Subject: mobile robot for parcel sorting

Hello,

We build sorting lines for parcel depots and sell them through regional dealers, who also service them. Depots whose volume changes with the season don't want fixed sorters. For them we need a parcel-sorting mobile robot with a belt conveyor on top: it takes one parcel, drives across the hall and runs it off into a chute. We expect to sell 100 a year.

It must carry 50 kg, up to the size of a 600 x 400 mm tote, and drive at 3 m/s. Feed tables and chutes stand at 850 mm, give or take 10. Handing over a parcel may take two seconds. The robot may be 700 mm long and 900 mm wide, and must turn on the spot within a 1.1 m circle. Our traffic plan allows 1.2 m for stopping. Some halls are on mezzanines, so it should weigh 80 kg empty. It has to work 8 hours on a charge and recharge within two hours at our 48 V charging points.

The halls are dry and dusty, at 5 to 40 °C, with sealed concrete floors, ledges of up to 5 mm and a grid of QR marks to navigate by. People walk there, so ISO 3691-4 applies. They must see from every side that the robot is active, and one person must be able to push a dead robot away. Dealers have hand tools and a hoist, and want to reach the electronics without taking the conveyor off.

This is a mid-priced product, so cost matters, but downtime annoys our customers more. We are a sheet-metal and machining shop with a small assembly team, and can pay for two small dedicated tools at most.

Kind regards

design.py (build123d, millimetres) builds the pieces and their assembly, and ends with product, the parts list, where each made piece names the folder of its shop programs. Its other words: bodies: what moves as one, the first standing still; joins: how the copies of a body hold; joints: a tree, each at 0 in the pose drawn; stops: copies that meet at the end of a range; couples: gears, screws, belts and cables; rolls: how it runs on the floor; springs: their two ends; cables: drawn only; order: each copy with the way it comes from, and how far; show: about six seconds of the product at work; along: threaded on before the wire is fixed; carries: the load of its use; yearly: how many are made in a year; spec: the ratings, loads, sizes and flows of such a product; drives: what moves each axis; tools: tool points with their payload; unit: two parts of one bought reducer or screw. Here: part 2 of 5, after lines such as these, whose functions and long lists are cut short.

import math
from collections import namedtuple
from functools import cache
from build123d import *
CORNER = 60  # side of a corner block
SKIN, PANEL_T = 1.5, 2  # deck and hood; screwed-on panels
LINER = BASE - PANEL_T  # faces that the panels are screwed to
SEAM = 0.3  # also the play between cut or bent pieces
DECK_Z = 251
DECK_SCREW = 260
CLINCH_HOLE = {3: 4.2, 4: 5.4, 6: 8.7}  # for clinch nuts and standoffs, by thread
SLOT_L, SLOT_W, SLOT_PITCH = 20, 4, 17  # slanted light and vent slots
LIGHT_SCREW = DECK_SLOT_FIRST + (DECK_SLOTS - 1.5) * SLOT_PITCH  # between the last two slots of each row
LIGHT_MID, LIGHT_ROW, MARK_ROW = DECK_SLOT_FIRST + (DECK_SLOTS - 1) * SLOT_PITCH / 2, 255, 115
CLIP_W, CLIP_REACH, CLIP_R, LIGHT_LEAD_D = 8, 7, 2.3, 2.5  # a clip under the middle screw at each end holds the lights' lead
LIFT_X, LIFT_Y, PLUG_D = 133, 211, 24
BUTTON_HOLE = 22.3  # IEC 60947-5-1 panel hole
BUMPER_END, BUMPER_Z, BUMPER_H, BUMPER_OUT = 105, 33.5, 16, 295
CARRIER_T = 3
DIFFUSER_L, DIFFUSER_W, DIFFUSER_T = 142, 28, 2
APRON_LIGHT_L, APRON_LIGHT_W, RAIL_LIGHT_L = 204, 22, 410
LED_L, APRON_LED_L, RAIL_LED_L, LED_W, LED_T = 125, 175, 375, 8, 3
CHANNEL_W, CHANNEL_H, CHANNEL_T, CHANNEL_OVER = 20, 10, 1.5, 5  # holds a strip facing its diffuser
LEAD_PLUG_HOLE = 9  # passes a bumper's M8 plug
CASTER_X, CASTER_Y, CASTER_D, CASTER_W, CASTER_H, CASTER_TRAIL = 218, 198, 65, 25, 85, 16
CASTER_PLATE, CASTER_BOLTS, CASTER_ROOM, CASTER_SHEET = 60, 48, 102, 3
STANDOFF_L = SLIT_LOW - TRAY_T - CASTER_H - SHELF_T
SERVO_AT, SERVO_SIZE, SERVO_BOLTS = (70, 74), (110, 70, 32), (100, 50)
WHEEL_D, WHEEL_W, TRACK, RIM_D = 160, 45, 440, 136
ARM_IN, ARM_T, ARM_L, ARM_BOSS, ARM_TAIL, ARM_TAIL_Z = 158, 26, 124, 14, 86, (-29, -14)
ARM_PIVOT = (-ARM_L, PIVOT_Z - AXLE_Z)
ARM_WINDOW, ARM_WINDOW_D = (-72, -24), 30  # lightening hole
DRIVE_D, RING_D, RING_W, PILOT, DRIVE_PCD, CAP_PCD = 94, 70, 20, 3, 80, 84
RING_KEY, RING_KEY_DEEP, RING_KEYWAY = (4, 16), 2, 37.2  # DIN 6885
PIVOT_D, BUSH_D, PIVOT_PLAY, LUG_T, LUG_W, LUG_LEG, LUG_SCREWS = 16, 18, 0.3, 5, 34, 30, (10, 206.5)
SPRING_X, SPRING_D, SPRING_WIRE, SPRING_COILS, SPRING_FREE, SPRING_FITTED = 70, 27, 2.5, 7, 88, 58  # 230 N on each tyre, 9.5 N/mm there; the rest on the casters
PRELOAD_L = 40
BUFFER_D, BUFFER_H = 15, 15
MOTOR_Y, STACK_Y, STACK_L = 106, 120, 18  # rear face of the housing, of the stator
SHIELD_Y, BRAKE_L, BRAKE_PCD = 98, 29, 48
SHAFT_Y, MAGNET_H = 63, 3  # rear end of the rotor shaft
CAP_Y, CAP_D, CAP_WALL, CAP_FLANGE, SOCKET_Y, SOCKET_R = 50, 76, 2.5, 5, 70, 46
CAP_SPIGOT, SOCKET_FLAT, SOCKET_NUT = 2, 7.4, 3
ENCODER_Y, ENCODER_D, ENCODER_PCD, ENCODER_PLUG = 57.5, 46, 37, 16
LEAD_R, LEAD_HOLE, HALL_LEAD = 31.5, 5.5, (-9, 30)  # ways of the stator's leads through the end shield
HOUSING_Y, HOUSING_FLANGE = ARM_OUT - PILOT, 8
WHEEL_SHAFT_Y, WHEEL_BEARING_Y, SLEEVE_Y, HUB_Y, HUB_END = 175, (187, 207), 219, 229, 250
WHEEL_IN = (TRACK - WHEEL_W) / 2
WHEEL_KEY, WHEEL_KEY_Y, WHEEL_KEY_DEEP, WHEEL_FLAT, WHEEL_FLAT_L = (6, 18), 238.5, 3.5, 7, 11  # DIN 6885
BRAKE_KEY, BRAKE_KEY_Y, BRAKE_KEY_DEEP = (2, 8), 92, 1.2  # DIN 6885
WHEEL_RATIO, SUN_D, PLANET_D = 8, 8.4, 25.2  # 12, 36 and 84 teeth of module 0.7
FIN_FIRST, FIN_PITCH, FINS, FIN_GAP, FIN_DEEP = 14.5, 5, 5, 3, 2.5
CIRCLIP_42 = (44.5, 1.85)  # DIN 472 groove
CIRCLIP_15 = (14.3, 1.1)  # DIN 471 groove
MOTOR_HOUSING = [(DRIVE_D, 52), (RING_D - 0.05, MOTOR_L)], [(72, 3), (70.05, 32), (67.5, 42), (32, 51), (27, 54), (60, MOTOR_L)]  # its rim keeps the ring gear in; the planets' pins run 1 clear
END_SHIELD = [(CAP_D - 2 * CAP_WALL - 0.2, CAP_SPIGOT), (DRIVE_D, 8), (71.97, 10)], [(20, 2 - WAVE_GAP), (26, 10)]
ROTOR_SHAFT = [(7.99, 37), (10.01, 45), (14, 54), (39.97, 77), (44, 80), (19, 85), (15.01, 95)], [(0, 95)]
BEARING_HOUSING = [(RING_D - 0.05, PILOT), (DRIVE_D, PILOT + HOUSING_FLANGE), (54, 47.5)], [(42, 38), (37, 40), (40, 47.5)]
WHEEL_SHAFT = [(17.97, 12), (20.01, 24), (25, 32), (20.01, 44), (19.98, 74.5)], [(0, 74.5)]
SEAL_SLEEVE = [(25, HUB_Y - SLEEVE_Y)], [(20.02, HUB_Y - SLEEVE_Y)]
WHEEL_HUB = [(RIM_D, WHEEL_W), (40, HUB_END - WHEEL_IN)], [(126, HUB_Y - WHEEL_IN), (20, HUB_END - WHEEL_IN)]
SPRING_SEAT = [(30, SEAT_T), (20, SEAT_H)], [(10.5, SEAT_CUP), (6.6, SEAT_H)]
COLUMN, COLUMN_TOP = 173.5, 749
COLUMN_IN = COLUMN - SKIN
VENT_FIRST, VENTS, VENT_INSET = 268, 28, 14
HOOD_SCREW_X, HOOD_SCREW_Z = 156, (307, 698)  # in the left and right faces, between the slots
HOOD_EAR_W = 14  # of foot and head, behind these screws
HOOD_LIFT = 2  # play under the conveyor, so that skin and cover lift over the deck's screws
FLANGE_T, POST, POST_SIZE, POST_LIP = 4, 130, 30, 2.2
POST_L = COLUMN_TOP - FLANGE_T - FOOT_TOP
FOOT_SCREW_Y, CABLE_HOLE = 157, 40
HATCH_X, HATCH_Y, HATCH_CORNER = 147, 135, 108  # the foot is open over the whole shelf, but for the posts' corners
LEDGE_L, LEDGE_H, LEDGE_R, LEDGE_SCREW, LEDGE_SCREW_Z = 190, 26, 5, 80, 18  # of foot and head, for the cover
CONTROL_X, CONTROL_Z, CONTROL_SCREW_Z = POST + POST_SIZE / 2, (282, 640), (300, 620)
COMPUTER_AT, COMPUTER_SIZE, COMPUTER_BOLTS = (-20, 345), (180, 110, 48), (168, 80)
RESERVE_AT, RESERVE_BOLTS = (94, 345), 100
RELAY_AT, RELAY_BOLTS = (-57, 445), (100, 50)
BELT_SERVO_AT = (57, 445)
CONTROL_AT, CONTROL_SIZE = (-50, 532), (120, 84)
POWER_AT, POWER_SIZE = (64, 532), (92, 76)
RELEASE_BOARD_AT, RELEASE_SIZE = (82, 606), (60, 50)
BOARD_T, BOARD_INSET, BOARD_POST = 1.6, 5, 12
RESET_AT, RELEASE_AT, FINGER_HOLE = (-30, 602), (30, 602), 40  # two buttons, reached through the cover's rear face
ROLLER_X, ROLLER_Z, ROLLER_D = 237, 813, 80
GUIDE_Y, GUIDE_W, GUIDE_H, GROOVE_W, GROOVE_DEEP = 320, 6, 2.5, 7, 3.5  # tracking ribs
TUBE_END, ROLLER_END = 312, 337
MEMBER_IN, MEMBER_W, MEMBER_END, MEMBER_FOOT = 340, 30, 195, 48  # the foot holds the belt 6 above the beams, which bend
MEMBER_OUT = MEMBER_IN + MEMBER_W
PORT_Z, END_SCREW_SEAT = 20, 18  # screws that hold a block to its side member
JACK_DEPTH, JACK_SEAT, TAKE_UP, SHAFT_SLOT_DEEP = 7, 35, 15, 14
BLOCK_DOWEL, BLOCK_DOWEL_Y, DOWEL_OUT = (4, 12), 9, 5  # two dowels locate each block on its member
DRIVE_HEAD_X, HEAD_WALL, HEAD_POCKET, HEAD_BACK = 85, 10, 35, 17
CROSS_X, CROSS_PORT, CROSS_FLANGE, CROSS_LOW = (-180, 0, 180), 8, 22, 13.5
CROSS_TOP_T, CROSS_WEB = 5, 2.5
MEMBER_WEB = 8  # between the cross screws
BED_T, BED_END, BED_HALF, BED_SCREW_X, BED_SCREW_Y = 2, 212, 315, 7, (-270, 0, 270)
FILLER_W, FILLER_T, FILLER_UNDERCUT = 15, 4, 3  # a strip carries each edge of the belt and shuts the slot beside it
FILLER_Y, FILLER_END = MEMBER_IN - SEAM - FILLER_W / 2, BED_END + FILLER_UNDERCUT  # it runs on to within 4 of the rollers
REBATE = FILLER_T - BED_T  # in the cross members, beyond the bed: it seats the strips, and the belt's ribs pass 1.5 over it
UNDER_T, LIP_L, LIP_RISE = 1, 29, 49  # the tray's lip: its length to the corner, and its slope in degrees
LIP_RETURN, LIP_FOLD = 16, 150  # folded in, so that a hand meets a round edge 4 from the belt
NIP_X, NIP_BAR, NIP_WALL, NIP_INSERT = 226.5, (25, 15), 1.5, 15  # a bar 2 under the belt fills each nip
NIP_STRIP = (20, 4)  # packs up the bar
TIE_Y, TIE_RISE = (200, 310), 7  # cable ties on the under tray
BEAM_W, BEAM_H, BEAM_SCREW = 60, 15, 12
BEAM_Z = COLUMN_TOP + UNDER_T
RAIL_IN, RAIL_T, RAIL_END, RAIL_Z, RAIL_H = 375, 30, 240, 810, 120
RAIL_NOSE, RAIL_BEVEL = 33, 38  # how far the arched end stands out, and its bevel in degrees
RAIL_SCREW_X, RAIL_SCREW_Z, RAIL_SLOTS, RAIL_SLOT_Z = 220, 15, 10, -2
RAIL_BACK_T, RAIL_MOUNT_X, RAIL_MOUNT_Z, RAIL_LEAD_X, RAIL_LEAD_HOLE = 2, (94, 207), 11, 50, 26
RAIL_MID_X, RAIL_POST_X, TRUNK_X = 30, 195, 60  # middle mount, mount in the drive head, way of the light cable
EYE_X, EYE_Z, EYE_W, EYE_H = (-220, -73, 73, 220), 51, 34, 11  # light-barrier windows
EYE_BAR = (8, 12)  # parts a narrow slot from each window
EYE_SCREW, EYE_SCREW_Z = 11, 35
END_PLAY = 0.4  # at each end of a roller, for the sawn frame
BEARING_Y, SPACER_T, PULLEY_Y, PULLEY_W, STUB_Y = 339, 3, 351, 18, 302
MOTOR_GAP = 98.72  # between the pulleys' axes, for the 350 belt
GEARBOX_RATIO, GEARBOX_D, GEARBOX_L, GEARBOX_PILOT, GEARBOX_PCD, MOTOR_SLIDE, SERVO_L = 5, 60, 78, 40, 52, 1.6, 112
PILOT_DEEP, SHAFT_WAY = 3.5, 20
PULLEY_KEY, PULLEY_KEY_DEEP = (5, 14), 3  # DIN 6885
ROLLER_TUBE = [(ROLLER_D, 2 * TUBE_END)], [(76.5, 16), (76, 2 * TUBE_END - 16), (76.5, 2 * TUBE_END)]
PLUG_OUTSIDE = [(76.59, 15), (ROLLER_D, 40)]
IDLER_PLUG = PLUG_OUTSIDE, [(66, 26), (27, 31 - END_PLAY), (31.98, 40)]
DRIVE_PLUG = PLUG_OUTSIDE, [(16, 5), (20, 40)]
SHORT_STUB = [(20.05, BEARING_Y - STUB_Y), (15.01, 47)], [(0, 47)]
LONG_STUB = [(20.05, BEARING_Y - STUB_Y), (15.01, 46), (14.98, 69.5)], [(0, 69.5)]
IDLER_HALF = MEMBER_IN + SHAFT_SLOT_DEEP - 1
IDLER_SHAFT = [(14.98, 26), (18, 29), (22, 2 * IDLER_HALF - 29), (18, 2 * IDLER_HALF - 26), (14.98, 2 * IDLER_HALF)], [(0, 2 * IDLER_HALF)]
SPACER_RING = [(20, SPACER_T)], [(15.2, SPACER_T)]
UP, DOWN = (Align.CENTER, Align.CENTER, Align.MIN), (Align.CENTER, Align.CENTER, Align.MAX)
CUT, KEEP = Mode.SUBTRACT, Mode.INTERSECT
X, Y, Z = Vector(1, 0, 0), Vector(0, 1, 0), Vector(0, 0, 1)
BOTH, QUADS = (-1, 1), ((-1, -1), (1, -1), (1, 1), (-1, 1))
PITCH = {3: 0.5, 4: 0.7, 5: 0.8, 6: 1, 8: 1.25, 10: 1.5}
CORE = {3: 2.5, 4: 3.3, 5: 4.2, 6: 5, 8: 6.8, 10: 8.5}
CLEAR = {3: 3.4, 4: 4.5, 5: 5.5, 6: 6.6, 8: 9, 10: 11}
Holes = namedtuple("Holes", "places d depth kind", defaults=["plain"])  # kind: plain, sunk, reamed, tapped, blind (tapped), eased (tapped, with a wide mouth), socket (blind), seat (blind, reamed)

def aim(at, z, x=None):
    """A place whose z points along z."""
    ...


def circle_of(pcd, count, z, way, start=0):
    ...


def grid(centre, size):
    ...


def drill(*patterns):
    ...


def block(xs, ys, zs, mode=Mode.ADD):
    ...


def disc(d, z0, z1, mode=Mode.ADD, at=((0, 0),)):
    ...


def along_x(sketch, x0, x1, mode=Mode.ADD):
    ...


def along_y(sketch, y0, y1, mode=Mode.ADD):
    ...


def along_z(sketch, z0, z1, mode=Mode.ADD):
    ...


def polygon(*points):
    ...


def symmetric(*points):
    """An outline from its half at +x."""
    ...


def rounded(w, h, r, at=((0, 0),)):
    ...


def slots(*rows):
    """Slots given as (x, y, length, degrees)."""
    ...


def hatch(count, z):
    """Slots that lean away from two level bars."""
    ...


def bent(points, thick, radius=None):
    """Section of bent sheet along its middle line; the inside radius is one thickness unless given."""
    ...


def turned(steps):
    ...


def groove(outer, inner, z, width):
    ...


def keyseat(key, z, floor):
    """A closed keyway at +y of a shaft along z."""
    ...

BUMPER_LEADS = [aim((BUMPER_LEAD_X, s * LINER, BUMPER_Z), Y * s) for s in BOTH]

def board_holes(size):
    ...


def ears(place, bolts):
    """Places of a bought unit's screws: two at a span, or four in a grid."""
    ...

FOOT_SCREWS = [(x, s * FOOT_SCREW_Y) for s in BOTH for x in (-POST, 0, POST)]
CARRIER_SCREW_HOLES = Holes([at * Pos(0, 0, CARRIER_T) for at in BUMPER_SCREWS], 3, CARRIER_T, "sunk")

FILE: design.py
CARRIER_HOLES = [CARRIER_SCREW_HOLES, Holes([at * Pos(0, 0, CARRIER_T) for at in BUMPER_LEADS], LEAD_PLUG_HOLE, CARRIER_T)]


def bumper_line(out):
    return [(BUMPER_END, -out), (out, -out), (out, out), (BUMPER_END, out)]


def make_bumper_carrier():
    with BuildPart() as carrier:
        along_z(bent(bumper_line(LINER + CARRIER_T / 2), CARRIER_T, CORNER), BUMPER_Z - BUMPER_H / 2, BUMPER_Z + BUMPER_H / 2)
        drill(*CARRIER_HOLES)
    return carrier.part


def diffuser(length, width, *holes):
    with BuildPart() as strip:
        along_z(rounded(length, width, 2), 0, DIFFUSER_T)
        drill(*holes)
    return strip.part


def make_deck_diffuser():
    """Turned over, it suits the other half of a row."""
    return diffuser(DIFFUSER_L, DIFFUSER_W, Holes([aim((LIGHT_SCREW - LIGHT_MID, LIGHT_ROW - DECK_SCREW, DIFFUSER_T), Z)], CLEAR[3], DIFFUSER_T))


def make_diffuser():
    return diffuser(DIFFUSER_L, DIFFUSER_W)


def make_apron_diffuser():
    return diffuser(APRON_LIGHT_L, APRON_LIGHT_W)


def make_rail_diffuser():
    return diffuser(RAIL_LIGHT_L, APRON_LIGHT_W)


def channel_section():
    """It stands on the tips of its legs."""
    half = CHANNEL_W / 2
    return symmetric((half - CHANNEL_T, CHANNEL_H - CHANNEL_T), (half - CHANNEL_T, 0), (half, 0), (half, CHANNEL_H))


def light_channel(strip):
    with BuildPart() as channel:
        along_x(channel_section(), -(strip + CHANNEL_OVER) / 2, (strip + CHANNEL_OVER) / 2)
    return channel.part


def make_light_channel():
    return light_channel(LED_L)


def make_apron_channel():
    return light_channel(APRON_LED_L)


def make_rail_channel():
    return light_channel(RAIL_LED_L)


# ---------------------------------------------------------------- wheel drive: z runs outward along the axle, y up
ARM_BOLTS = Holes(circle_of(DRIVE_PCD, 6, ARM_T, Z), CLEAR[5], ARM_T)
ARM_HOLES = [Holes([aim((SPRING_X, ARM_TAIL_Z[1], ARM_T / 2), Y)], 6, ARM_TAIL_Z[1] - ARM_TAIL_Z[0], "tapped")]


def arm_outline():
    head, pivot = DRIVE_D / 2, Vector(ARM_PIVOT)
    flank = math.degrees(math.acos((head - ARM_BOSS) / pivot.length))
    upper, lower = [[centre + pivot.normalized().rotate(Axis.Z, s * flank) * r for centre, r in ((pivot, ARM_BOSS), (Vector(), head))] for s in BOTH]
    with BuildSketch() as outline:
        Circle(head)
        with Locations(pivot):
            Circle(ARM_BOSS)
        Polygon(*lower, *reversed(upper), align=None)
        with Locations((0, ARM_TAIL_Z[0])):
            Rectangle(ARM_TAIL, ARM_TAIL_Z[1] - ARM_TAIL_Z[0], align=Align.MIN)
        fillet([v for v in outline.vertices() if 0 < v.X < ARM_TAIL - 1 and round(v.Y, 3) in ARM_TAIL_Z], 7)
        fillet(outline.vertices().group_by(Axis.X)[-1], 2)
    return outline.sketch


def make_swing_arm():
    with BuildPart() as arm:
        along_z(arm_outline(), 0, ARM_T)
        disc(RING_D, 0, ARM_T, CUT)
        block((-RING_KEY[0] / 2, RING_KEY[0] / 2), (0, RING_KEYWAY), (0, ARM_T), CUT)  # the ring gear's torque goes through this key
        disc(BUSH_D, 0, ARM_T, CUT, [ARM_PIVOT])
        disc(ARM_WINDOW_D, 0, ARM_T, CUT, [ARM_WINDOW])
        drill(ARM_BOLTS, *ARM_HOLES)
    return arm.part


MOTOR_HOLES = [Holes(circle_of(DRIVE_PCD, 6, ARM_IN - MOTOR_Y, Z), 5, 13, "blind"), Holes(circle_of(CAP_PCD, 4, 0, -Z), 4, 12, "blind")]


def make_motor_housing():
    with BuildPart() as housing:
        turned(MOTOR_HOUSING)
        for k in range(FINS):
            groove(DRIVE_D + 2, DRIVE_D - 2 * FIN_DEEP, FIN_FIRST + k * FIN_PITCH, FIN_GAP)
        drill(*MOTOR_HOLES)
    return housing.part


SHIELD_FLANGE = MOTOR_Y - SHIELD_Y - CAP_SPIGOT
SHIELD_SCREW_HOLES = Holes(circle_of(CAP_PCD, 4, CAP_SPIGOT, -Z), 4, SHIELD_FLANGE, "sunk")
LEAD_HOLES = Holes([aim((*at, 0), -Z) for at in ((0, LEAD_R), HALL_LEAD)], LEAD_HOLE, 10)
SHIELD_HOLES = [SHIELD_SCREW_HOLES, LEAD_HOLES, Holes(circle_of(BRAKE_PCD, 3, 0, -Z, 30), 3, 10, "tapped"), Holes(circle_of(CAP_PCD, 4, CAP_SPIGOT, -Z, 45), 4, SHIELD_FLANGE, "tapped")]


def make_end_shield():
    with BuildPart() as shield:  # its back is the brake's friction face, on the spigot that centres the cap
        turned(END_SHIELD)
        drill(*SHIELD_HOLES)
    return shield.part


MAGNET_SEAT, SUN_SEAT = (6.05, 1.5), (8, 20)  # diameter and depth
SUN_PIN_Z = 82.5
SUN_PIN_HOLE = Holes([aim((9.5, 0, SUN_PIN_Z), X)], 3, 19, "reamed")


def make_rotor_shaft():
    length = ROTOR_SHAFT[0][-1][1]
    with BuildPart() as shaft:  # not magnetic, so that it leads no flux from the brake to the encoder
        turned(ROTOR_SHAFT)
        disc(MAGNET_SEAT[0], 0, MAGNET_SEAT[1], CUT)
        disc(SUN_SEAT[0], length - SUN_SEAT[1], length, CUT)
        keyseat(BRAKE_KEY, BRAKE_KEY_Y - SHAFT_Y, 4 - BRAKE_KEY_DEEP)
        drill(SUN_PIN_HOLE)
    return shaft.part


HOUSING_BOLTS = Holes(circle_of(DRIVE_PCD, 6, PILOT + HOUSING_FLANGE, Z), CLEAR[5], HOUSING_FLANGE)
CIRCLIP_Z = WHEEL_BEARING_Y[0] - HOUSING_Y - CIRCLIP_42[1]


def make_bearing_housing():
    with BuildPart() as housing:
        turned(BEARING_HOUSING)
        groove(CIRCLIP_42[0], 40, CIRCLIP_Z, CIRCLIP_42[1])
        drill(HOUSING_BOLTS)
    return housing.part


WHEEL_SHAFT_HOLES = [Holes([aim((0, 0, WHEEL_SHAFT[0][-1][1]), Z)], 8, 18, "blind")]


def make_wheel_shaft():
    with BuildPart() as shaft:
        turned(WHEEL_SHAFT)
        block((-10, 10), (WHEEL_FLAT, 12), (0, WHEEL_FLAT_L), CUT)  # the planet carrier drives this flat
        keyseat(WHEEL_KEY, WHEEL_KEY_Y - WHEEL_SHAFT_Y, 10 - WHEEL_KEY_DEEP)
        drill(*WHEEL_SHAFT_HOLES)
    return shaft.part


def plain_turned(steps):
    with BuildPart() as piece:
        turned(steps)
    return piece.part


def make_seal_sleeve():
    return plain_turned(SEAL_SLEEVE)


def make_spring_seat():
    return plain_turned(SPRING_SEAT)


HUB_WINDOWS = Holes(circle_of(DRIVE_PCD, 6, WHEEL_W, Z), 22, WHEEL_IN + WHEEL_W - HUB_Y)  # a key reaches the housing bolts through these
HUB_KEYWAY = 12.8


def make_wheel_hub():
    with BuildPart() as hub:
        turned(WHEEL_HUB)
        block((-WHEEL_KEY[0] / 2, WHEEL_KEY[0] / 2), (0, HUB_KEYWAY), (0, HUB_END), CUT)
        drill(HUB_WINDOWS)
    return hub.part


WASHER_T = 4


def make_wheel_washer():
    with BuildPart() as washer:
        disc(34, 0, WASHER_T)
        disc(CLEAR[8], 0, WASHER_T, CUT)
    return washer.part


CAP_L = SHIELD_Y + CAP_SPIGOT - CAP_Y
CAP_SCREWS = Holes(circle_of(CAP_PCD, 4, CAP_L - CAP_FLANGE, -Z, 45), CLEAR[4], CAP_FLANGE)
ENCODER_SCREWS = circle_of(ENCODER_PCD, 3, 0, Z, 30)


def socket_section(play=0):
    """M16, with a flat against turning."""
    with BuildSketch() as section:
        Circle(8 + play)
        with Locations((SOCKET_FLAT + play, 0)):
            Rectangle(4, 16, align=(Align.MIN, Align.CENTER), mode=CUT)
    return section.sketch


def make_drive_cap():
    socket, board = SOCKET_Y - CAP_Y, ENCODER_Y - CAP_Y
    with BuildPart() as cap:
        disc(CAP_D, 0, CAP_L)
        fillet(cap.edges().group_by(Axis.Z)[0], 3)
        disc(DRIVE_D, CAP_L - CAP_FLANGE, CAP_L)
        along_y(rounded(28, 28, 6, [(0, socket)]), 0, SOCKET_R)  # turret for the socket
        disc(CAP_D - 2 * CAP_WALL, CAP_WALL, CAP_L, CUT)
        along_y(rounded(23, 23, 4, [(0, socket)]), 0, SOCKET_R - CAP_WALL, CUT)
        disc(ENCODER_D + 5, CAP_WALL, board + BOARD_T)
        disc(ENCODER_D + 0.1, CAP_WALL, board + BOARD_T, CUT)  # nest that centres the encoder board
        with Locations(*ENCODER_SCREWS):
            Cylinder(3.5, board, align=UP)
        along_y(Pos(0, socket) * socket_section(0.1), SOCKET_R - CAP_WALL, SOCKET_R, CUT)
        drill(Holes([Pos(0, 0, board) * at for at in ENCODER_SCREWS], 2.3, board - 1.5), CAP_SCREWS)
    return cap.part


def make_encoder_board():
    with BuildPart() as board:
        disc(ENCODER_D, 0, BOARD_T)
        drill(Holes([Pos(0, 0, BOARD_T) * at for at in ENCODER_SCREWS], 3.2, BOARD_T))
    return board.part


def bare_board(size):
    with BuildPart() as board:
        Box(*size, BOARD_T, align=UP)
        disc(3.2, 0, BOARD_T, CUT, board_holes(size))
    return board.part


def make_power_board():
    return bare_board(POWER_SIZE)


def make_control_board():
    return bare_board(CONTROL_SIZE)


def make_release_board():
    return bare_board(RELEASE_SIZE)


def make_wheel_spring():
    with BuildPart() as spring:
        disc(SPRING_D, 0, SPRING_FITTED)
        disc(SPRING_D - 2 * SPRING_WIRE, 0, SPRING_FITTED, CUT)
    return spring.part


# ---------------------------------------------------------------- column
POSTS = grid((0, 0), (2 * POST, 2 * POST))
DOWELS = [(s * POST, 0) for s in BOTH]
HOOD_H = COLUMN_TOP - DECK_Z


def on_two_faces(out, *heights):
    """Places of the cover's screws, on the faces at out along y and along x."""
    return [turn * aim((s * LEDGE_SCREW, out, z), Y * math.copysign(1, out)) for turn in (Location(), Rot(0, 0, -90)) for s in BOTH for z in heights]


def on_ears(z):
    return [aim((i * HOOD_SCREW_X, j * COLUMN_IN, z), Y * j) for i, j in QUADS]


FOOT_EAR, HEAD_EAR = HOOD_SCREW_Z[0] - DECK_Z, COLUMN_TOP - HOOD_SCREW_Z[1]  # from the column's ends to these screws
FOOT_HOLES = [Holes([aim((x, y, FLANGE_T), Z) for x, y in FOOT_SCREWS], CLEAR[6], FLANGE_T), Holes(on_two_faces(COLUMN_IN, LEDGE_SCREW_Z) + on_ears(FOOT_EAR), 3, FLANGE_T, "eased")]
HEAD_HOLES = [Holes([aim((x, y, FLANGE_T), Z) for x, y in DOWELS + [(y, x) for x, y in DOWELS]], 6.1, FLANGE_T),
              Holes(on_two_faces(COLUMN_IN, FLANGE_T - LEDGE_SCREW_Z) + on_ears(FLANGE_T - HEAD_EAR), 3, FLANGE_T, "eased")]
HOOD_HOLES = Holes([aim((s * HOOD_SCREW_X, -COLUMN, z - DECK_Z), -Y) for s in BOTH for z in HOOD_SCREW_Z], CLEAR[3], SKIN)
HOOD_COVER_HOLES = Holes(on_two_faces(-COLUMN, LEDGE_SCREW_Z, HOOD_H - LEDGE_SCREW_Z), CLEAR[3], SKIN)


def flange_features(way, ear_screw):
    """Plate of foot or head, with a ledge on each side that is bent up (1) or down (-1); the left and right ledges end in ears."""
    mid, root, half, reach = FLANGE_T / 2, COLUMN_IN - FLANGE_T - LEDGE_R - 2, LEDGE_L / 2, HOOD_SCREW_X + HOOD_EAR_W / 2
    along_z(rounded(2 * COLUMN_IN - 2 * SEAM, 2 * root, 3), 0, FLANGE_T)
    for s in BOTH:
        ledge, ear = [bent([(s * root, mid), (s * (COLUMN_IN - mid), mid), (s * (COLUMN_IN - mid), mid + way * (high - mid))], FLANGE_T, LEDGE_R) for high in (LEDGE_H, ear_screw + HOOD_EAR_W / 2)]
        block((s * root, s * COLUMN_IN), (-half - FLANGE_T, half + FLANGE_T), (0, FLANGE_T), CUT)
        along_y(ledge, -half, half)
        along_x(ledge, -reach, reach)
        for end in BOTH:
            along_x(ear, end * HOOD_SCREW_X - HOOD_EAR_W / 2, end * HOOD_SCREW_X + HOOD_EAR_W / 2)
    disc(CLEAR[8], 0, FLANGE_T, CUT, POSTS)


def make_column_foot():
    with BuildSketch() as opening:
        Rectangle(2 * HATCH_X, 2 * HATCH_CORNER)
        Rectangle(2 * HATCH_CORNER, 2 * HATCH_Y)
        fillet(opening.vertices(), 8)
    with BuildPart() as foot:
        flange_features(1, FOOT_EAR)
        along_z(opening.sketch, 0, FLANGE_T, CUT)
        drill(*FOOT_HOLES)
    return foot.part


def make_column_head():
    with BuildPart() as head:  # the square pattern takes the conveyor either way round
        flange_features(-1, HEAD_EAR)
        along_z(rounded(200, 200, 20), 0, FLANGE_T, CUT)
        drill(*HEAD_HOLES)
    return head.part


def hood_features():
    """Two faces of the hood; they carry the column's shear from ledge to ledge."""
    mid = COLUMN - SKIN / 2
    vents = slots(*[(s * (COLUMN - VENT_INSET), VENT_FIRST - DECK_Z + k * SLOT_PITCH, SLOT_L, 45 * s) for s in BOTH for k in range(VENTS)])
    along_z(bent([(-mid, COLUMN), (-mid, -mid), (COLUMN_IN - SEAM, -mid)], SKIN), SEAM, HOOD_H - SEAM - HOOD_LIFT)
    along_y(vents, -COLUMN, -COLUMN_IN, CUT)
    along_x(vents, -COLUMN, -COLUMN_IN, CUT)
    drill(HOOD_HOLES)


def make_column_skin():
    with BuildPart() as skin:  # front and left, bonded to the ledges and screwed to the ears once the posts are tight
        hood_features()
    return skin.part


def make_column_cover():
    with BuildPart() as cover:  # rear and right; it comes off for all the electrics
        hood_features()
        drill(HOOD_COVER_HOLES, Holes([aim((-COLUMN, y, z - DECK_Z), -X) for y, z in (RESET_AT, RELEASE_AT)], FINGER_HOLE, SKIN))
    return cover.part


PANEL_EARS = [ear for at, turn, bolts in ((COMPUTER_AT, 0, COMPUTER_BOLTS), (RESERVE_AT, 90, RESERVE_BOLTS), (RELAY_AT, 0, RELAY_BOLTS), (BELT_SERVO_AT, 0, SERVO_BOLTS)) for ear in ears(Pos(*at) * Rot(0, 0, turn), bolts)]
BOARD_POSTS = [Pos(at[0] + x, at[1] + y) for at, size in ((POWER_AT, POWER_SIZE), (CONTROL_AT, CONTROL_SIZE), (RELEASE_BOARD_AT, RELEASE_SIZE)) for x, y in board_holes(size)]
UNIT_NUT_HOLES, BOARD_POST_HOLES = [Holes(places, CLINCH_HOLE[3], PANEL_T) for places in (PANEL_EARS, BOARD_POSTS)]
CONTROL_SCREW_HOLES = Holes([aim((s * POST, z, -PANEL_T), -Z) for s in BOTH for z in CONTROL_SCREW_Z], CLEAR[5], PANEL_T)


def make_control_panel():
    with BuildPart() as panel:  # z = 0 is its inner face
        along_z(rounded(2 * CONTROL_X, CONTROL_Z[1] - CONTROL_Z[0], 5, [(0, sum(CONTROL_Z) / 2)]), -PANEL_T, 0)
        disc(BUTTON_HOLE, -PANEL_T, 0, CUT, [RESET_AT, RELEASE_AT])
        drill(UNIT_NUT_HOLES, BOARD_POST_HOLES, CONTROL_SCREW_HOLES)
    return panel.part


POST_HOLES = [Holes([aim((0, 0, 0), -Z), aim((0, 0, POST_L), Z)], 8, 22, "tapped")]


def post_section():
    half = POST_SIZE / 2
    with BuildSketch() as section:  # 30 x 30 profile, slot 8
        RectangleRounded(POST_SIZE, POST_SIZE, 2)
        with PolarLocations(0, 4):
            add(symmetric((4, 6.5), (8.2, 10.7), (8.2, half - POST_LIP), (4.1, half - POST_LIP), (4.1, half)), mode=CUT)
        Circle(CORE[8] / 2, mode=CUT)
        with GridLocations(23, 23, 2, 2):
            Circle(2.1, mode=CUT)
    return section.sketch


def make_post():
    with BuildPart() as post:
        along_z(post_section(), 0, POST_L)
        drill(*POST_HOLES)
    return post.part


# ---------------------------------------------------------------- conveyor
BEAM_Y = MEMBER_IN + MEMBER_W / 2
BEAM_POST_HOLES = Holes([aim((0, s * POST, BEAM_H), Z) for s in BOTH], 8, BEAM_H, "sunk")
BEAM_HOLES = [BEAM_POST_HOLES, Holes([aim((x, y, BEAM_H), Z) for x, y in grid((0, 0), (2 * BEAM_SCREW, 2 * BEAM_Y))], CLEAR[6], BEAM_H),
              Holes([aim((0, y, BEAM_H), Z) for y in (0, BEAM_Y)], 6, BEAM_H, "reamed")]  # dowels: down into the column, up into the long member
BEAM_SCREWS = [(i * POST + k * BEAM_SCREW, j * BEAM_Y) for i, j in QUADS for k in BOTH]

def make_carrier_beam():
    with BuildPart() as beam:
        Box(BEAM_W, 2 * MEMBER_OUT, BEAM_H, align=UP)
        drill(*BEAM_HOLES)
    return beam.part


def make_under_tray():
    knee, slope = Vector(RAIL_END, UNDER_T / 2), X.rotate(Axis.Z, LIP_RISE)
    half = [knee, knee + slope * LIP_L, knee + slope * LIP_L + slope.rotate(Axis.Z, LIP_FOLD) * LIP_RETURN]
    with BuildPart() as tray:
        along_y(bent([(-at.X, at.Y) for at in reversed(half)] + [(at.X, at.Y) for at in half], UNDER_T, 2), 0.5 - RAIL_IN, RAIL_IN - 0.5)
        disc(CLEAR[8], 0, UNDER_T, CUT, POSTS)
        disc(CLEAR[6], 0, UNDER_T, CUT, BEAM_SCREWS + DOWELS)
        disc(CABLE_HOLE, 0, UNDER_T, CUT)
    return tray.part


def nip_section():
    with BuildSketch() as section:
        Rectangle(*NIP_BAR)
        Rectangle(*[size - 2 * NIP_WALL for size in NIP_BAR], mode=CUT)
    return section.sketch


def make_nip_strip():
    with BuildPart() as strip:
        Box(NIP_STRIP[0], 2 * RAIL_IN - 1, NIP_STRIP[1], align=UP)
    return strip.part


def make_nip_bar():
    with BuildPart() as bar:  # from rail to rail; it also stiffens the tray's lip
        along_y(nip_section(), -RAIL_IN, RAIL_IN)
    return bar.part


def member_section():
    """Side member, about the rollers' height: a T-slot 8 above, a web for screws below, two screw ports and a middle web."""
    top, foot, half = ROLLER_D / 2, MEMBER_FOOT, MEMBER_W / 2
    with BuildSketch() as section:
        with Locations((0, (top - foot) / 2)):
            Rectangle(MEMBER_W, top + foot)
        add(symmetric((8.5, top - 9), (8.5, top - 3), (4.1, top - 3), (4.1, top)), mode=CUT)
        RectangleRounded(MEMBER_W - 6, 25, 1.5, mode=CUT)
        Rectangle(MEMBER_W, MEMBER_WEB)
        for low, high in ((15, top - 11.5), (3 - foot, -15)):
            add(rounded(7, high - low, 1.5, [(s * (half - 6), (low + high) / 2) for s in BOTH]), mode=CUT)
        with Locations((0, -PORT_Z), (0, PORT_Z)):
            Circle(CORE[6] / 2, mode=CUT)
    return section.sketch


def member_dowels(end):
    return [aim((x, s * BLOCK_DOWEL_Y, 0), X * way) for x, way in ((-MEMBER_END, -1), (end, 1)) for s in BOTH]


def member_holes(end):
    """The member runs from -MEMBER_END to end; the short one is the left."""
    side = -1 if end < MEMBER_END else 1
    return [Holes([aim((x, 0, s * PORT_Z), X * way) for x, way in ((-MEMBER_END, -1), (end, 1)) for s in BOTH], 6, 20, "tapped"),
            Holes(member_dowels(end), BLOCK_DOWEL[0], BLOCK_DOWEL[1] - DOWEL_OUT, "seat"),
            Holes([aim((side * RAIL_MID_X, side * MEMBER_W / 2, 0), Y * side)], 5, 11, "blind"),
            Holes([aim((x, MEMBER_W / 2, s * CROSS_PORT), Y) for x in CROSS_X if x < end for s in BOTH], CLEAR[6], MEMBER_W),
            Holes([aim((x, 0, -MEMBER_FOOT), -Z) for x, y in BEAM_SCREWS if x < end and y > 0], 6, 12, "blind"),
            Holes([aim((RAIL_LEAD_X, MEMBER_W / 2, 0), Y)], RAIL_LEAD_HOLE, MEMBER_W) if side < 0 else Holes([aim((x, 0, -MEMBER_FOOT), -Z) for x, _ in DOWELS], 6.2, DOWEL_OUT + 2, "socket")]


def side_member(end):
    with BuildPart() as member:
        along_x(member_section(), -MEMBER_END, end)
        drill(*member_holes(end))
    return member.part


def make_long_member():
    return side_member(MEMBER_END)


def make_short_member():
    return side_member(DRIVE_HEAD_X)


CROSS_TOP = ROLLER_D / 2 - BED_T
BED_SCREWS = [(BED_SCREW_X * (-1) ** k, y) for k, y in enumerate(BED_SCREW_Y)]
CROSS_HOLES = [Holes([aim((0, j * MEMBER_IN, s * CROSS_PORT), Y * j) for j in BOTH for s in BOTH], 6, 18, "tapped"), Holes([aim((x, y, CROSS_TOP), Z) for x, y in BED_SCREWS], 3, CROSS_TOP_T, "tapped"),
               Holes([aim((s * BED_SCREW_X, s * FILLER_Y, CROSS_TOP - REBATE), Z) for s in BOTH], 3, CROSS_TOP_T - REBATE, "tapped")]


def cross_section():
    with BuildSketch() as section:  # a tee with two screw ports
        add(symmetric((CROSS_WEB / 2, -CROSS_PORT), (CROSS_WEB / 2, CROSS_TOP - CROSS_TOP_T), (CROSS_FLANGE / 2, CROSS_TOP - CROSS_TOP_T), (CROSS_FLANGE / 2, CROSS_TOP)))
        with Locations((0, -CROSS_PORT), (0, CROSS_PORT)):
            Circle(CROSS_LOW - CROSS_PORT + 0.5)
            Circle(CORE[6] / 2, mode=CUT)
    return section.sketch


def make_cross_member():
    with BuildPart() as member:
        along_y(cross_section(), -MEMBER_IN, MEMBER_IN)
        for s in BOTH:
            block((-CROSS_FLANGE / 2, CROSS_FLANGE / 2), (s * BED_HALF, s * MEMBER_IN), (CROSS_TOP - REBATE, CROSS_TOP), CUT)
        drill(*CROSS_HOLES)
    return member.part


BED_HOLES = Holes([aim((x + dx, y, BED_T), Z) for x in CROSS_X for dx, y in BED_SCREWS], 3, BED_T, "sunk")


def make_slider_bed():
    with BuildPart() as bed:
        along_z(rounded(2 * BED_END, 2 * BED_HALF, 5), 0, BED_T)
        drill(BED_HOLES)
    return bed.part


FILLER_HOLES = Holes([aim((x + BED_SCREW_X, 0, FILLER_T), Z) for x in CROSS_X], 3, FILLER_T, "sunk")


def make_filler_strip():
    with BuildPart() as strip:  # its ends are undercut, and reach over the rollers
        Box(2 * FILLER_END, FILLER_W, FILLER_T, align=UP)
        chamfer(strip.edges().filter_by(Axis.Y).group_by(Axis.Z)[0], FILLER_UNDERCUT)
        drill(FILLER_HOLES)
    return strip.part


# Roller blocks: the roller's axis is z, from the inner face outward; x points to the nose.
BLOCK_BACK = MEMBER_END - ROLLER_X
HEAD_END = DRIVE_HEAD_X - ROLLER_X
NOSE_BORES = Holes([aim((ROLLER_D / 2, s * PORT_Z, MEMBER_W / 2), X) for s in BOTH], 11, ROLLER_D / 2 - END_SCREW_SEAT)
BLOCK_SCREW_HOLES = Holes([aim((BLOCK_BACK, s * PORT_Z, MEMBER_W / 2), -X) for s in BOTH], CLEAR[6], END_SCREW_SEAT - BLOCK_BACK)
BLOCK_DOWEL_HOLES, HEAD_DOWEL_HOLES = [Holes([aim((x, 0, MEMBER_W / 2 + s * BLOCK_DOWEL_Y), -X) for s in BOTH], BLOCK_DOWEL[0] + 0.1, DOWEL_OUT + 1, "socket") for x in (BLOCK_BACK, HEAD_END)]
BLOCK_RAIL_HOLES = Holes([aim((RAIL_MOUNT_X[1] - ROLLER_X, s * RAIL_MOUNT_Z, MEMBER_W), Z) for s in BOTH], 5, 11, "blind")
JACK_HOLES = [Holes([aim((ROLLER_D / 2, 0, JACK_DEPTH), X)], 9, ROLLER_D / 2 - JACK_SEAT), Holes([aim((ROLLER_D / 2, 0, JACK_DEPTH), X)], CLEAR[5], ROLLER_D / 2 - TAKE_UP / 2)]
BEARING_SEAT, BEARING_CLEAR, SHAFT_SLOT = (32, BEARING_Y + 9 + END_PLAY - MEMBER_IN), 27, 15.1  # 6002


def block_outline(back=BLOCK_BACK):
    with BuildSketch() as outline:
        Circle(ROLLER_D / 2)
        Rectangle(-back, ROLLER_D, align=(Align.MAX, Align.CENTER))
    return outline.sketch


def take_up_slot():
    with BuildSketch() as slot:
        SlotCenterToCenter(TAKE_UP, SHAFT_SLOT)
    return slot.sketch


def make_idler_block():
    with BuildPart() as end:
        along_z(block_outline(), 0, MEMBER_W)
        along_z(take_up_slot(), 0, SHAFT_SLOT_DEEP, CUT)
        drill(NOSE_BORES, BLOCK_SCREW_HOLES, BLOCK_DOWEL_HOLES, BLOCK_RAIL_HOLES, *JACK_HOLES)
    return end.part


def make_bearing_block():
    with BuildPart() as end:
        along_z(block_outline(), 0, MEMBER_W)
        disc(BEARING_SEAT[0], 0, BEARING_SEAT[1], CUT)
        disc(BEARING_CLEAR, 0, MEMBER_W, CUT)
        drill(NOSE_BORES, BLOCK_SCREW_HOLES, BLOCK_DOWEL_HOLES, BLOCK_RAIL_HOLES)
    return end.part


GEARBOX_SCREWS = [(at.position.X - MOTOR_GAP, at.position.Y) for at in circle_of(GEARBOX_PCD, 4, 0, Z)]
HEAD_SCREW_HOLES = Holes([aim((HEAD_END, s * PORT_Z, MEMBER_W / 2), -X) for s in BOTH], CLEAR[6], HEAD_BACK)
HEAD_CROSS_HOLES = Holes([aim((CROSS_X[2] - ROLLER_X, s * CROSS_PORT, HEAD_WALL), Z) for s in BOTH], CLEAR[6], HEAD_WALL)
HEAD_RAIL_HOLES = Holes([aim((RAIL_MOUNT_X[0] - ROLLER_X, s * RAIL_MOUNT_Z, MEMBER_W), Z) for s in BOTH], 5, 11, "blind")
HEAD_POST_HOLE = Holes([aim((RAIL_POST_X - ROLLER_X, 0, HEAD_WALL), Z)], 5, HEAD_WALL, "tapped")
HEAD_BEAM_HOLES = Holes([aim((POST + s * BEAM_SCREW - ROLLER_X, -MEMBER_FOOT, MEMBER_W / 2), -Y) for s in BOTH], 6, MEMBER_FOOT - HEAD_POCKET + 1, "tapped")


def head_outline():
    heel = POST + BEAM_W / 2 + 5 - ROLLER_X
    with BuildSketch() as outline:
        add(block_outline(HEAD_END))
        Polygon((HEAD_END, -MEMBER_FOOT), (heel, -MEMBER_FOOT), (heel + 20, -ROLLER_D / 2), (HEAD_END, -ROLLER_D / 2), align=None)
    return outline.sketch


def head_pocket():
    with BuildSketch() as pocket:
        Circle(HEAD_POCKET)
        Rectangle(-HEAD_END - HEAD_BACK, 2 * HEAD_POCKET, align=(Align.MAX, Align.CENTER))
        fillet(pocket.vertices().group_by(Axis.X)[0], 7)
    return pocket.sketch


def motor_slots(width, points=((-MOTOR_GAP, 0),)):
    """The gearbox slides in these to tighten the toothed belt."""
    with BuildSketch() as shape:
        with Locations(*points):
            SlotCenterToCenter(MOTOR_SLIDE, width)
    return shape.sketch


def make_drive_head():
    with BuildPart() as head:  # the left rear block, long enough to house the toothed belt
        along_z(head_outline(), 0, MEMBER_W)
        along_z(head_pocket(), HEAD_WALL, MEMBER_W, CUT)
        along_z(motor_slots(GEARBOX_PILOT + 0.2), 0, PILOT_DEEP, CUT)
        along_z(motor_slots(SHAFT_WAY), 0, HEAD_WALL, CUT)
        along_z(motor_slots(CLEAR[5], GEARBOX_SCREWS), 0, HEAD_WALL, CUT)
        disc(BEARING_SEAT[0], 0, BEARING_SEAT[1], CUT)
        disc(BEARING_CLEAR, 0, HEAD_WALL, CUT)
        drill(NOSE_BORES, HEAD_SCREW_HOLES, HEAD_DOWEL_HOLES, HEAD_CROSS_HOLES, HEAD_RAIL_HOLES, HEAD_POST_HOLE, HEAD_BEAM_HOLES)
    return head.part


def make_roller_tube():
    return plain_turned(ROLLER_TUBE)


PLUG_Y = ROLLER_END - PLUG_OUTSIDE[-1][1]
GUIDE_GROOVE = (ROLLER_D - 2 * GROOVE_DEEP, GUIDE_Y - GROOVE_W / 2 - PLUG_Y, GROOVE_W)


def roller_plug(steps):
    with BuildPart() as plug:
        turned(steps)
        groove(ROLLER_D + 2, *GUIDE_GROOVE)
    return plug.part


def make_idler_plug():
    return roller_plug(IDLER_PLUG)


def make_drive_plug():
    return roller_plug(DRIVE_PLUG)


def make_short_stub():
    return plain_turned(SHORT_STUB)


STUB_CLIP_Z, STUB_KEY_Z = PULLEY_Y + PULLEY_W - STUB_Y, PULLEY_Y + PULLEY_W / 2 - STUB_Y


def make_long_stub():
    with BuildPart() as stub:
        turned(LONG_STUB)
        groove(17, CIRCLIP_15[0], STUB_CLIP_Z, CIRCLIP_15[1])
        keyseat(PULLEY_KEY, STUB_KEY_Z, 7.5 - PULLEY_KEY_DEEP)
    return stub.part


IDLER_HOLES = [Holes([aim((7.5, 0, IDLER_HALF + s * (MEMBER_IN + JACK_DEPTH)), X) for s in BOTH], 5, 15, "tapped")]


def make_idler_shaft():
    with BuildPart() as shaft:  # steel: under the belt's 1.1 kN on each bearing, it tilts their rings by only 3 minutes of arc
        turned(IDLER_SHAFT)
        drill(*IDLER_HOLES)
    return shaft.part


def make_spacer_ring():
    return plain_turned(SPACER_RING)


# Guard rails: y runs outward from the inner face, z from the rail's middle.
RAIL_PAD_T = RAIL_IN - MEMBER_OUT
RAIL_COVER_HOLES = Holes([aim((x, RAIL_T, z), Y) for x, z in grid((0, 0), (2 * RAIL_SCREW_X, 2 * RAIL_SCREW_Z))], 3, PANEL_T, "sunk")
RAIL_CAP_HOLES = Holes([aim((x, 0, z), -Y) for x, z in grid((0, 0), (2 * RAIL_SCREW_X, 2 * RAIL_SCREW_Z))], CLEAR[3], RAIL_BACK_T)
RAIL_EYE_HOLES = Holes([aim((x + s * EYE_SCREW, 0, EYE_SCREW_Z), -Y) for x in EYE_X for s in BOTH], CLEAR[3], RAIL_BACK_T)
RAIL_AXIS = ROLLER_Z - RAIL_Z
RAIL_NIP_HOLES = Holes([aim((s * NIP_X, RAIL_BACK_T, BEAM_Z + NIP_STRIP[1] + NIP_BAR[1] / 2 - RAIL_Z), Y) for s in BOTH], CLEAR[4], RAIL_BACK_T)


def make_rail_back():
    high = RAIL_H / 2 - PANEL_T - SEAM
    with BuildPart() as back:
        block((-RAIL_END, RAIL_END), (0, RAIL_BACK_T), (-high, high))
        for first, last in ((-EYE_W / 2, EYE_BAR[0]), (EYE_BAR[1], EYE_W / 2)):  # open up to the cover's flange
            along_y(rounded(last - first, 2 * EYE_H, 0.5, [(x + (first + last) / 2, EYE_Z + EYE_H / 2) for x in EYE_X]), 0, RAIL_BACK_T, CUT)
        along_y(rounded(36, 26, 3, [(s * RAIL_LEAD_X, -high) for s in BOTH]), 0, RAIL_BACK_T, CUT)  # cables leave under the side member
        along_y(rounded(RAIL_LEAD_HOLE + 6, 2 * (high + RAIL_AXIS) + RAIL_LEAD_HOLE + 6, RAIL_LEAD_HOLE / 2, [(-RAIL_LEAD_X, -high)]), 0, RAIL_BACK_T, CUT)  # the rail lifts off the belt servo's cable
        drill(Holes([aim((i * x, 0, RAIL_AXIS + j * RAIL_MOUNT_Z), -Y) for x in RAIL_MOUNT_X for i, j in QUADS], CLEAR[5], RAIL_BACK_T),
              Holes([aim((x, 0, RAIL_AXIS), -Y) for x in (RAIL_MID_X, -RAIL_POST_X)], CLEAR[5], RAIL_BACK_T), RAIL_NIP_HOLES, RAIL_CAP_HOLES, RAIL_EYE_HOLES)
    return back.part


def make_rail_cover():
    y, z = RAIL_T - PANEL_T / 2, (RAIL_H - PANEL_T) / 2
    with BuildPart() as cover:
        along_x(bent([(0, -z), (y, -z), (y, z), (0, z)], PANEL_T), -RAIL_END, RAIL_END)
        along_y(slots(*hatch(RAIL_SLOTS, RAIL_SLOT_Z)), RAIL_T - PANEL_T, RAIL_T, CUT)
        drill(RAIL_COVER_HOLES)
    return cover.part


def rail_nose(inset):
    """The arched, bevelled end of a rail, shrunk by inset."""
    radius = ((RAIL_H / 2) ** 2 + RAIL_NOSE**2) / (2 * RAIL_NOSE)
    bevel = Y.rotate(Axis.Z, -RAIL_BEVEL)
    with BuildPart() as nose:
        with Locations(aim((RAIL_NOSE - radius, inset, 0), Y, Z)):
            Cylinder(radius - inset, RAIL_T, align=UP)
        split(bisect_by=Plane.YZ, keep=Keep.TOP)
        split(bisect_by=Plane(Y * RAIL_T - bevel * inset, z_dir=bevel), keep=Keep.BOTTOM)
    return nose.part


def make_rail_cap():
    screw = RAIL_SCREW_X - RAIL_END
    with BuildPart() as cap:
        add(rail_nose(0))
        add(rail_nose(2.5), mode=CUT)
        for s in BOTH:  # two arms reach into the rail
            along_z(polygon((screw - 6, RAIL_BACK_T), (14, RAIL_BACK_T), (14, RAIL_T - 13), (0, RAIL_T - PANEL_T), (screw - 6, RAIL_T - PANEL_T)), s * RAIL_SCREW_Z - 5, s * RAIL_SCREW_Z + 5)
        drill(Holes([aim((screw, RAIL_T - PANEL_T, s * RAIL_SCREW_Z), Y) for s in BOTH], 4, 8), Holes([aim((screw, RAIL_BACK_T, s * RAIL_SCREW_Z), -Y) for s in BOTH], 2.3, 10))
    return cap.part


def make_rail_pad():
    with BuildPart() as pad:
        along_z(rounded(16, 2 * RAIL_MOUNT_Z + 17, 3), 0, RAIL_PAD_T)
        disc(CLEAR[5], 0, RAIL_PAD_T, CUT, [(0, s * RAIL_MOUNT_Z) for s in (-1, 0, 1)])
    return pad.part


# ---------------------------------------------------------------- standard parts
HEADS = {"ISO4762": {3: (5.5, 3, 2.5), 4: (7, 4, 3), 5: (8.5, 5, 4), 6: (10, 6, 5), 8: (13, 8, 6)},  # across, high, key
         "ISO7380": {3: (5.7, 1.65, 2), 4: (7.6, 2.2, 2.5), 5: (9.5, 2.75, 3), 6: (10.5, 3.3, 4), 8: (14, 4.4, 5)},
         "ISO10642": {8: (17.9, 4.95, 5)}, "DIN965": {3: (5.6, 1.65, 2), 4: (7.5, 2.2, 2.5), 5: (9.2, 2.5, 3)}, "TAPPING": {2.9: (5.5, 2.4, 2)}}


def hexagon(across, z0, z1, mode=Mode.ADD, turn=0):
    with BuildSketch() as shape:
        RegularPolygon(across / 2, 6, major_radius=False, rotation=turn)
    along_z(shape.sketch, z0, z1, mode)


@cache
def make_screw(standard, d, length):
    across, high, key = HEADS[standard][d]
    sunk = standard in ("ISO10642", "DIN965")
    with BuildPart() as screw:
        if sunk:
            Cone(d / 2, d / 2 + high, high, align=DOWN)
            disc(across, -high, 0, KEEP)  # leaves the head's rim
        else:
            disc(across, 0, high)
            chamfer(screw.edges().group_by(Axis.Z)[-1], 0.1 * d if standard == "ISO4762" else 0.7 * high)
        disc(d, -length, 0)
        chamfer(screw.edges().group_by(Axis.Z)[0], 0.1 * d)
        top = 0 if sunk else high
        hexagon(key, top - 0.55 * high, top, CUT)  # also for six-lobe and cross recesses
    return screw.part


def make_preload_bolt():
    with BuildPart() as bolt:
        disc(10, -PRELOAD_L, 0)
        chamfer(bolt.edges().group_by(Axis.Z)[0], 0.6)
        hexagon(16, 0, 6.4)
    return bolt.part


def make_nut(d, across, high):
    with BuildPart() as nut:
        hexagon(across, 0, high)
        disc(d, 0, high, CUT)
    return nut.part


def make_lock_nut(d, across, thread, high):
    with BuildPart() as nut:
        hexagon(across, 0, thread)
        disc(0.94 * across, 0, high)  # collar of the nylon ring
        disc(d, 0, high, CUT)
    return nut.part


def make_ring(outer, inner, z0, z1):
    """Washers, inserts and clinch standoffs."""
    with BuildPart() as ring:
        disc(outer, z0, z1)
        disc(inner, z0, z1, CUT)
    return ring.part


def make_pin(d, length, lead):
    with BuildPart() as pin:
        disc(d, 0, length)
        chamfer(pin.edges().filter_by(GeomType.CIRCLE), lead)
    return pin.part


@cache
def make_clinch_nut(d):
    across, high = {3: (6.3, 1.5), 4: (7.9, 2), 6: (11, 4)}[d]
    with BuildPart() as nut:
        disc(across, 0, high)
        disc(CLINCH_HOLE[d], -0.9, 0)
        disc(d, -0.9, high, CUT)
    return nut.part


def make_cable_bush():
    with BuildPart() as bush:
        disc(RAIL_LEAD_HOLE - 0.1, -MEMBER_W, 0)
        disc(RAIL_LEAD_HOLE + 4, 0, 2)
        disc(RAIL_LEAD_HOLE - 4, -MEMBER_W, 2, CUT)
    return bush.part


def make_weld_stud():
    with BuildPart() as stud:
        disc(4.5, 0, 0.8)
        disc(3, 0, 8)
    return stud.part


TRAY_STANDOFF = (3, 5.5, STANDOFF_L, 6)  # thread, across flats, length, stud
RAIL_STANDOFF = (5, 8, RAIL_IN - MEMBER_IN - HEAD_WALL, 8)


def make_standoff(d, across, length, stud):
    with BuildPart() as standoff:
        disc(1.18 * across, 0, length)
        chamfer(standoff.edges().filter_by(GeomType.CIRCLE), 0.08 * across)
        hexagon(across, 0, length, KEEP, 30)
        disc(d, length - stud, length, CUT)
        disc(d - 1.3 * PITCH[d], -stud, 0)  # undercut
        disc(d, -stud, -1.5 * PITCH[d])
        chamfer(standoff.edges().group_by(Axis.Z)[0], 0.6 * PITCH[d])
    return standoff.part


SLOT_NUT = (-1.5, 5.5)  # its neck and its back, from the slot's lips


def make_slot_nut():
    with BuildPart() as nut:
        along_x(symmetric((4, SLOT_NUT[0]), (4, 0), (8, 0), (8, 2), (4.5, SLOT_NUT[1])), -8, 8)
        disc(5, *SLOT_NUT, CUT)
    return nut.part


def make_tube_insert():
    with BuildPart() as insert:
        Box(*[size - 2 * NIP_WALL for size in NIP_BAR], NIP_INSERT, align=DOWN)
        chamfer(insert.edges().group_by(Axis.Z)[0], 1)
        disc(4, -NIP_INSERT, 0, CUT)
    return insert.part


BEARINGS = {6000: (10, 26, 8, 15.1), 6002: (15, 32, 9, 20.4), 6004: (20, 42, 12, 27)}  # bore, outside, width, inner ring


@cache
def make_bearing_ring(number, outer):
    bore, outside, width, land = BEARINGS[number]
    with BuildPart() as ring:
        disc(outside if outer else land, 0, width)
        disc(land + 0.6 if outer else bore, 0, width, CUT)
        chamfer(ring.edges().filter_by(GeomType.CIRCLE).group_by(SortBy.RADIUS)[-1 if outer else 0], 0.3)
    return ring.part


def make_key(size):
    with BuildPart() as key:
        with BuildSketch():
            SlotOverall(size[1], size[0])
        extrude(amount=size[0])
    return key.part


def make_circlip(outer, inner, gap, thick):
    with BuildPart() as clip:
        disc(outer, 0, thick)
        disc(inner, 0, thick, CUT)
        block((-gap / 2, gap / 2), (-outer, 0), (0, thick), CUT)
    return clip.part


def make_pivot_bush():
    with BuildPart() as bush:
        disc(BUSH_D, -11, 0)
        chamfer(bush.edges().group_by(Axis.Z)[0], 0.5)
        disc(24, 0, 1)
        disc(PIVOT_D, -11, 1, CUT)
    return bush.part


def make_shaft_seal():
    with BuildPart() as seal:  # the lip faces the grease at +z
        revolve(Plane.XZ * polygon((14, 0), (19.5, 0), (20, 0.7), (20, 6.3), (19.5, 7), (18, 7), (18, 2), (14.6, 2), (14.6, 6.6), (14.1, 6.6), (12.5, 5), (13.9, 2)), Axis.Z)
    return seal.part


def make_buffer():
    with BuildPart() as buffer:
        disc(BUFFER_D, 0, BUFFER_H)
        fillet(buffer.edges().group_by(Axis.Z)[-1], 2)
        disc(4, 0, 6.5, CUT)
    return buffer.part


def make_grommet(hole, bore, thick):
    with BuildPart() as grommet:
        disc(hole + 5, 0, 2)
        disc(hole + 5, -thick - 2, -thick)
        fillet(grommet.edges().filter_by(GeomType.CIRCLE), 0.8)
        disc(hole, -thick, 0)
        disc(bore, -thick - 2, 2, CUT)
    return grommet.part


def make_tie_mount():
    with BuildPart() as mount:  # the cable runs along y
        Box(19, 19, 2.8, align=UP)
        with Locations(aim((0, 0, TIE_RISE), Y)):
            Cylinder(4.8, 3.6)
            Cylinder(3.8, 3.6, mode=CUT)
    return mount.part


def make_cable_clip():
    with BuildPart() as clip:  # its two legs are as thick as a diffuser; the lead runs along x
        block((-CLIP_W / 2, CLIP_W / 2), (-CLIP_W / 2, CLIP_REACH), (0, DIFFUSER_T))
        with Locations(aim((0, CLIP_REACH, CLIP_R), X)):
            Cylinder(CLIP_R, CLIP_W)
            Cylinder(LIGHT_LEAD_D / 2, CLIP_W, mode=CUT)
        disc(CLEAR[3], 0, DIFFUSER_T, CUT)
    return clip.part


def make_blanking_plug():
    with BuildPart() as plug:
        disc(PLUG_D, 0, 1.5)
        fillet(plug.edges().group_by(Axis.Z)[-1], 1)
        disc(10, -12, 0)
        chamfer(plug.edges().group_by(Axis.Z)[0], 0.8)
        hexagon(4, -2, 1.5, CUT)
    return plug.part


# ---------------------------------------------------------------- bought units of the drives
def make_stator():
    with BuildPart() as stack:
        disc(70, 0, STACK_L)
        disc(51, 0, STACK_L, CUT)
        with PolarLocations(25.5, 18):
            Box(2.4, 1.2, STACK_L, align=UP, mode=CUT)  # slot mouths
    return stack.part


def make_windings():
    with BuildPart() as windings:
        disc(66, -5, 0)
        disc(66, STACK_L, STACK_L + 5)
        disc(53.6, -5, STACK_L + 5, CUT)
        ends = windings.edges().filter_by(GeomType.CIRCLE).group_by(Axis.Z)
        chamfer(ends[0] + ends[-1], 1.5)
    return windings.part


def make_rotor():
    with BuildPart() as rotor:
        disc(49.8, -2, STACK_L + 2)
        disc(40, -2, STACK_L + 2, CUT)
        with PolarLocations(24.9, 20):
            Box(5, 0.5, 3 * STACK_L, mode=CUT)  # between the magnets
    return rotor.part


BRAKE_BOLTS = [(at.position.X, -at.position.Y) for at in circle_of(BRAKE_PCD, 3, 0, Z, 30)]


def make_brake_body():
    with BuildPart() as body:
        disc(56, 8.15, BRAKE_L)
        chamfer(body.edges().group_by(Axis.Z)[-1], 0.5)
        disc(5.5, 0, 9, at=BRAKE_BOLTS)
        disc(15, 0, BRAKE_L, CUT)
        disc(3.2, 0, BRAKE_L, CUT, BRAKE_BOLTS)
    return body.part


def make_brake_plate():
    with BuildPart() as plate:
        disc(55, 5, 8)
        disc(15, 5, 8, CUT)
        disc(5.9, 5, 8, CUT, BRAKE_BOLTS)
    return plate.part


def make_brake_disc():
    with BuildPart() as rotor:
        disc(40.5, 0, 5)
        disc(14, 0, 10)
        disc(8, 0, 10, CUT)
        block((-1, 1), (-5, 0), (0, 10), CUT)
    return rotor.part


def make_ring_gear():
    with BuildPart() as ring:  # the teeth of the bought set are not drawn
        turned(([(RING_D, RING_W)], [(SUN_D + 2 * PLANET_D + 0.4, RING_W)]))
        keyseat(RING_KEY, RING_W / 2, RING_D / 2 - RING_KEY_DEEP)
    return ring.part


def make_sun_gear():
    with BuildPart() as sun:
        disc(SUN_D - 0.2, 0, 15)
        disc(SUN_SEAT[0] - 0.03, 0.5 - SUN_SEAT[1], 0)  # bonded and pinned
        drill(SUN_PIN_HOLE._replace(places=[Pos(0, 0, SHAFT_Y - ARM_IN) * SUN_PIN_HOLE.places[0]]))
    return sun.part


def make_planet_carrier():
    planets = [(at.position.X, at.position.Y) for at in circle_of(SUN_D + PLANET_D, 3, 0, Z, 90)]
    with BuildPart() as carrier:
        disc(PLANET_D - 0.2, -13, -2, at=planets)
        disc(8, -14, 0, at=planets)
        disc(54, -1, 5.5)
        disc(26, 0, 10.5)
        with BuildSketch() as socket:
            Circle(9)
            with Locations((0, WHEEL_FLAT + 5)):
                Rectangle(20, 10, mode=CUT)
        along_z(socket.sketch, 0, 10.5, CUT)
    return carrier.part


def make_tyre():
    with BuildPart() as tyre:
        disc(WHEEL_D, 0, WHEEL_W)
        fillet(tyre.edges().filter_by(GeomType.CIRCLE), 4)
        disc(RIM_D + 0.08, 0, WHEEL_W, CUT)
    return tyre.part


SOCKET_END = 11


def make_drive_socket():
    with BuildPart() as socket:  # it goes in from behind; its nut lies outside the cap
        along_z(socket_section(), -CAP_WALL, SOCKET_END)
        disc(20, -CAP_WALL - 2, -CAP_WALL)
        disc(14, -7, 0)
        disc(12, SOCKET_END - 6, SOCKET_END, CUT)
        block((-1, 1), (5, 6.5), (SOCKET_END - 6, SOCKET_END))  # key
    return socket.part


def make_drive_plug_connector():
    with BuildPart() as plug:
        disc(20, 2, 14)
        disc(15, 14, 28)
        Cone(7.5, 4.5, 34, align=UP)
        disc(16, 0, 8, CUT)
    return plug.part


def make_caster_plate():
    with BuildPart() as plate:
        along_z(rounded(CASTER_PLATE, CASTER_PLATE, 5), -CASTER_SHEET, 0)
        disc(6.5, -CASTER_SHEET, 0, CUT, grid((0, 0), (CASTER_BOLTS, CASTER_BOLTS)))
        disc(36, -5.8, -CASTER_SHEET)  # upper ball race
        disc(8, -14, 0)
        disc(12, -15, -13.2)  # king pin, riveted under the fork
    return plate.part


CASTER_AXLE = (CASTER_TRAIL, 0, CASTER_D / 2 - CASTER_H)


def make_caster_fork():
    crown, hub = -10, CASTER_W + 4
    with BuildPart() as fork:
        along_y(polygon((-20, crown), (-20, crown - 8), (CASTER_TRAIL - 8, CASTER_AXLE[2] - 7), (CASTER_TRAIL + 8, CASTER_AXLE[2] - 7), (CASTER_TRAIL + 8, CASTER_AXLE[2] + 4), (20, crown)), -hub / 2 - CASTER_SHEET, hub / 2 + CASTER_SHEET)
        block((-CASTER_D, CASTER_D), (-hub / 2, hub / 2), (-CASTER_H, crown - CASTER_SHEET), CUT)
        disc(40, crown, -6)  # lower ball race
        disc(8.2, crown - CASTER_SHEET, 0, CUT)
        with Locations(aim(CASTER_AXLE, Y)):
            Cylinder(3, hub + 8)
    return fork.part
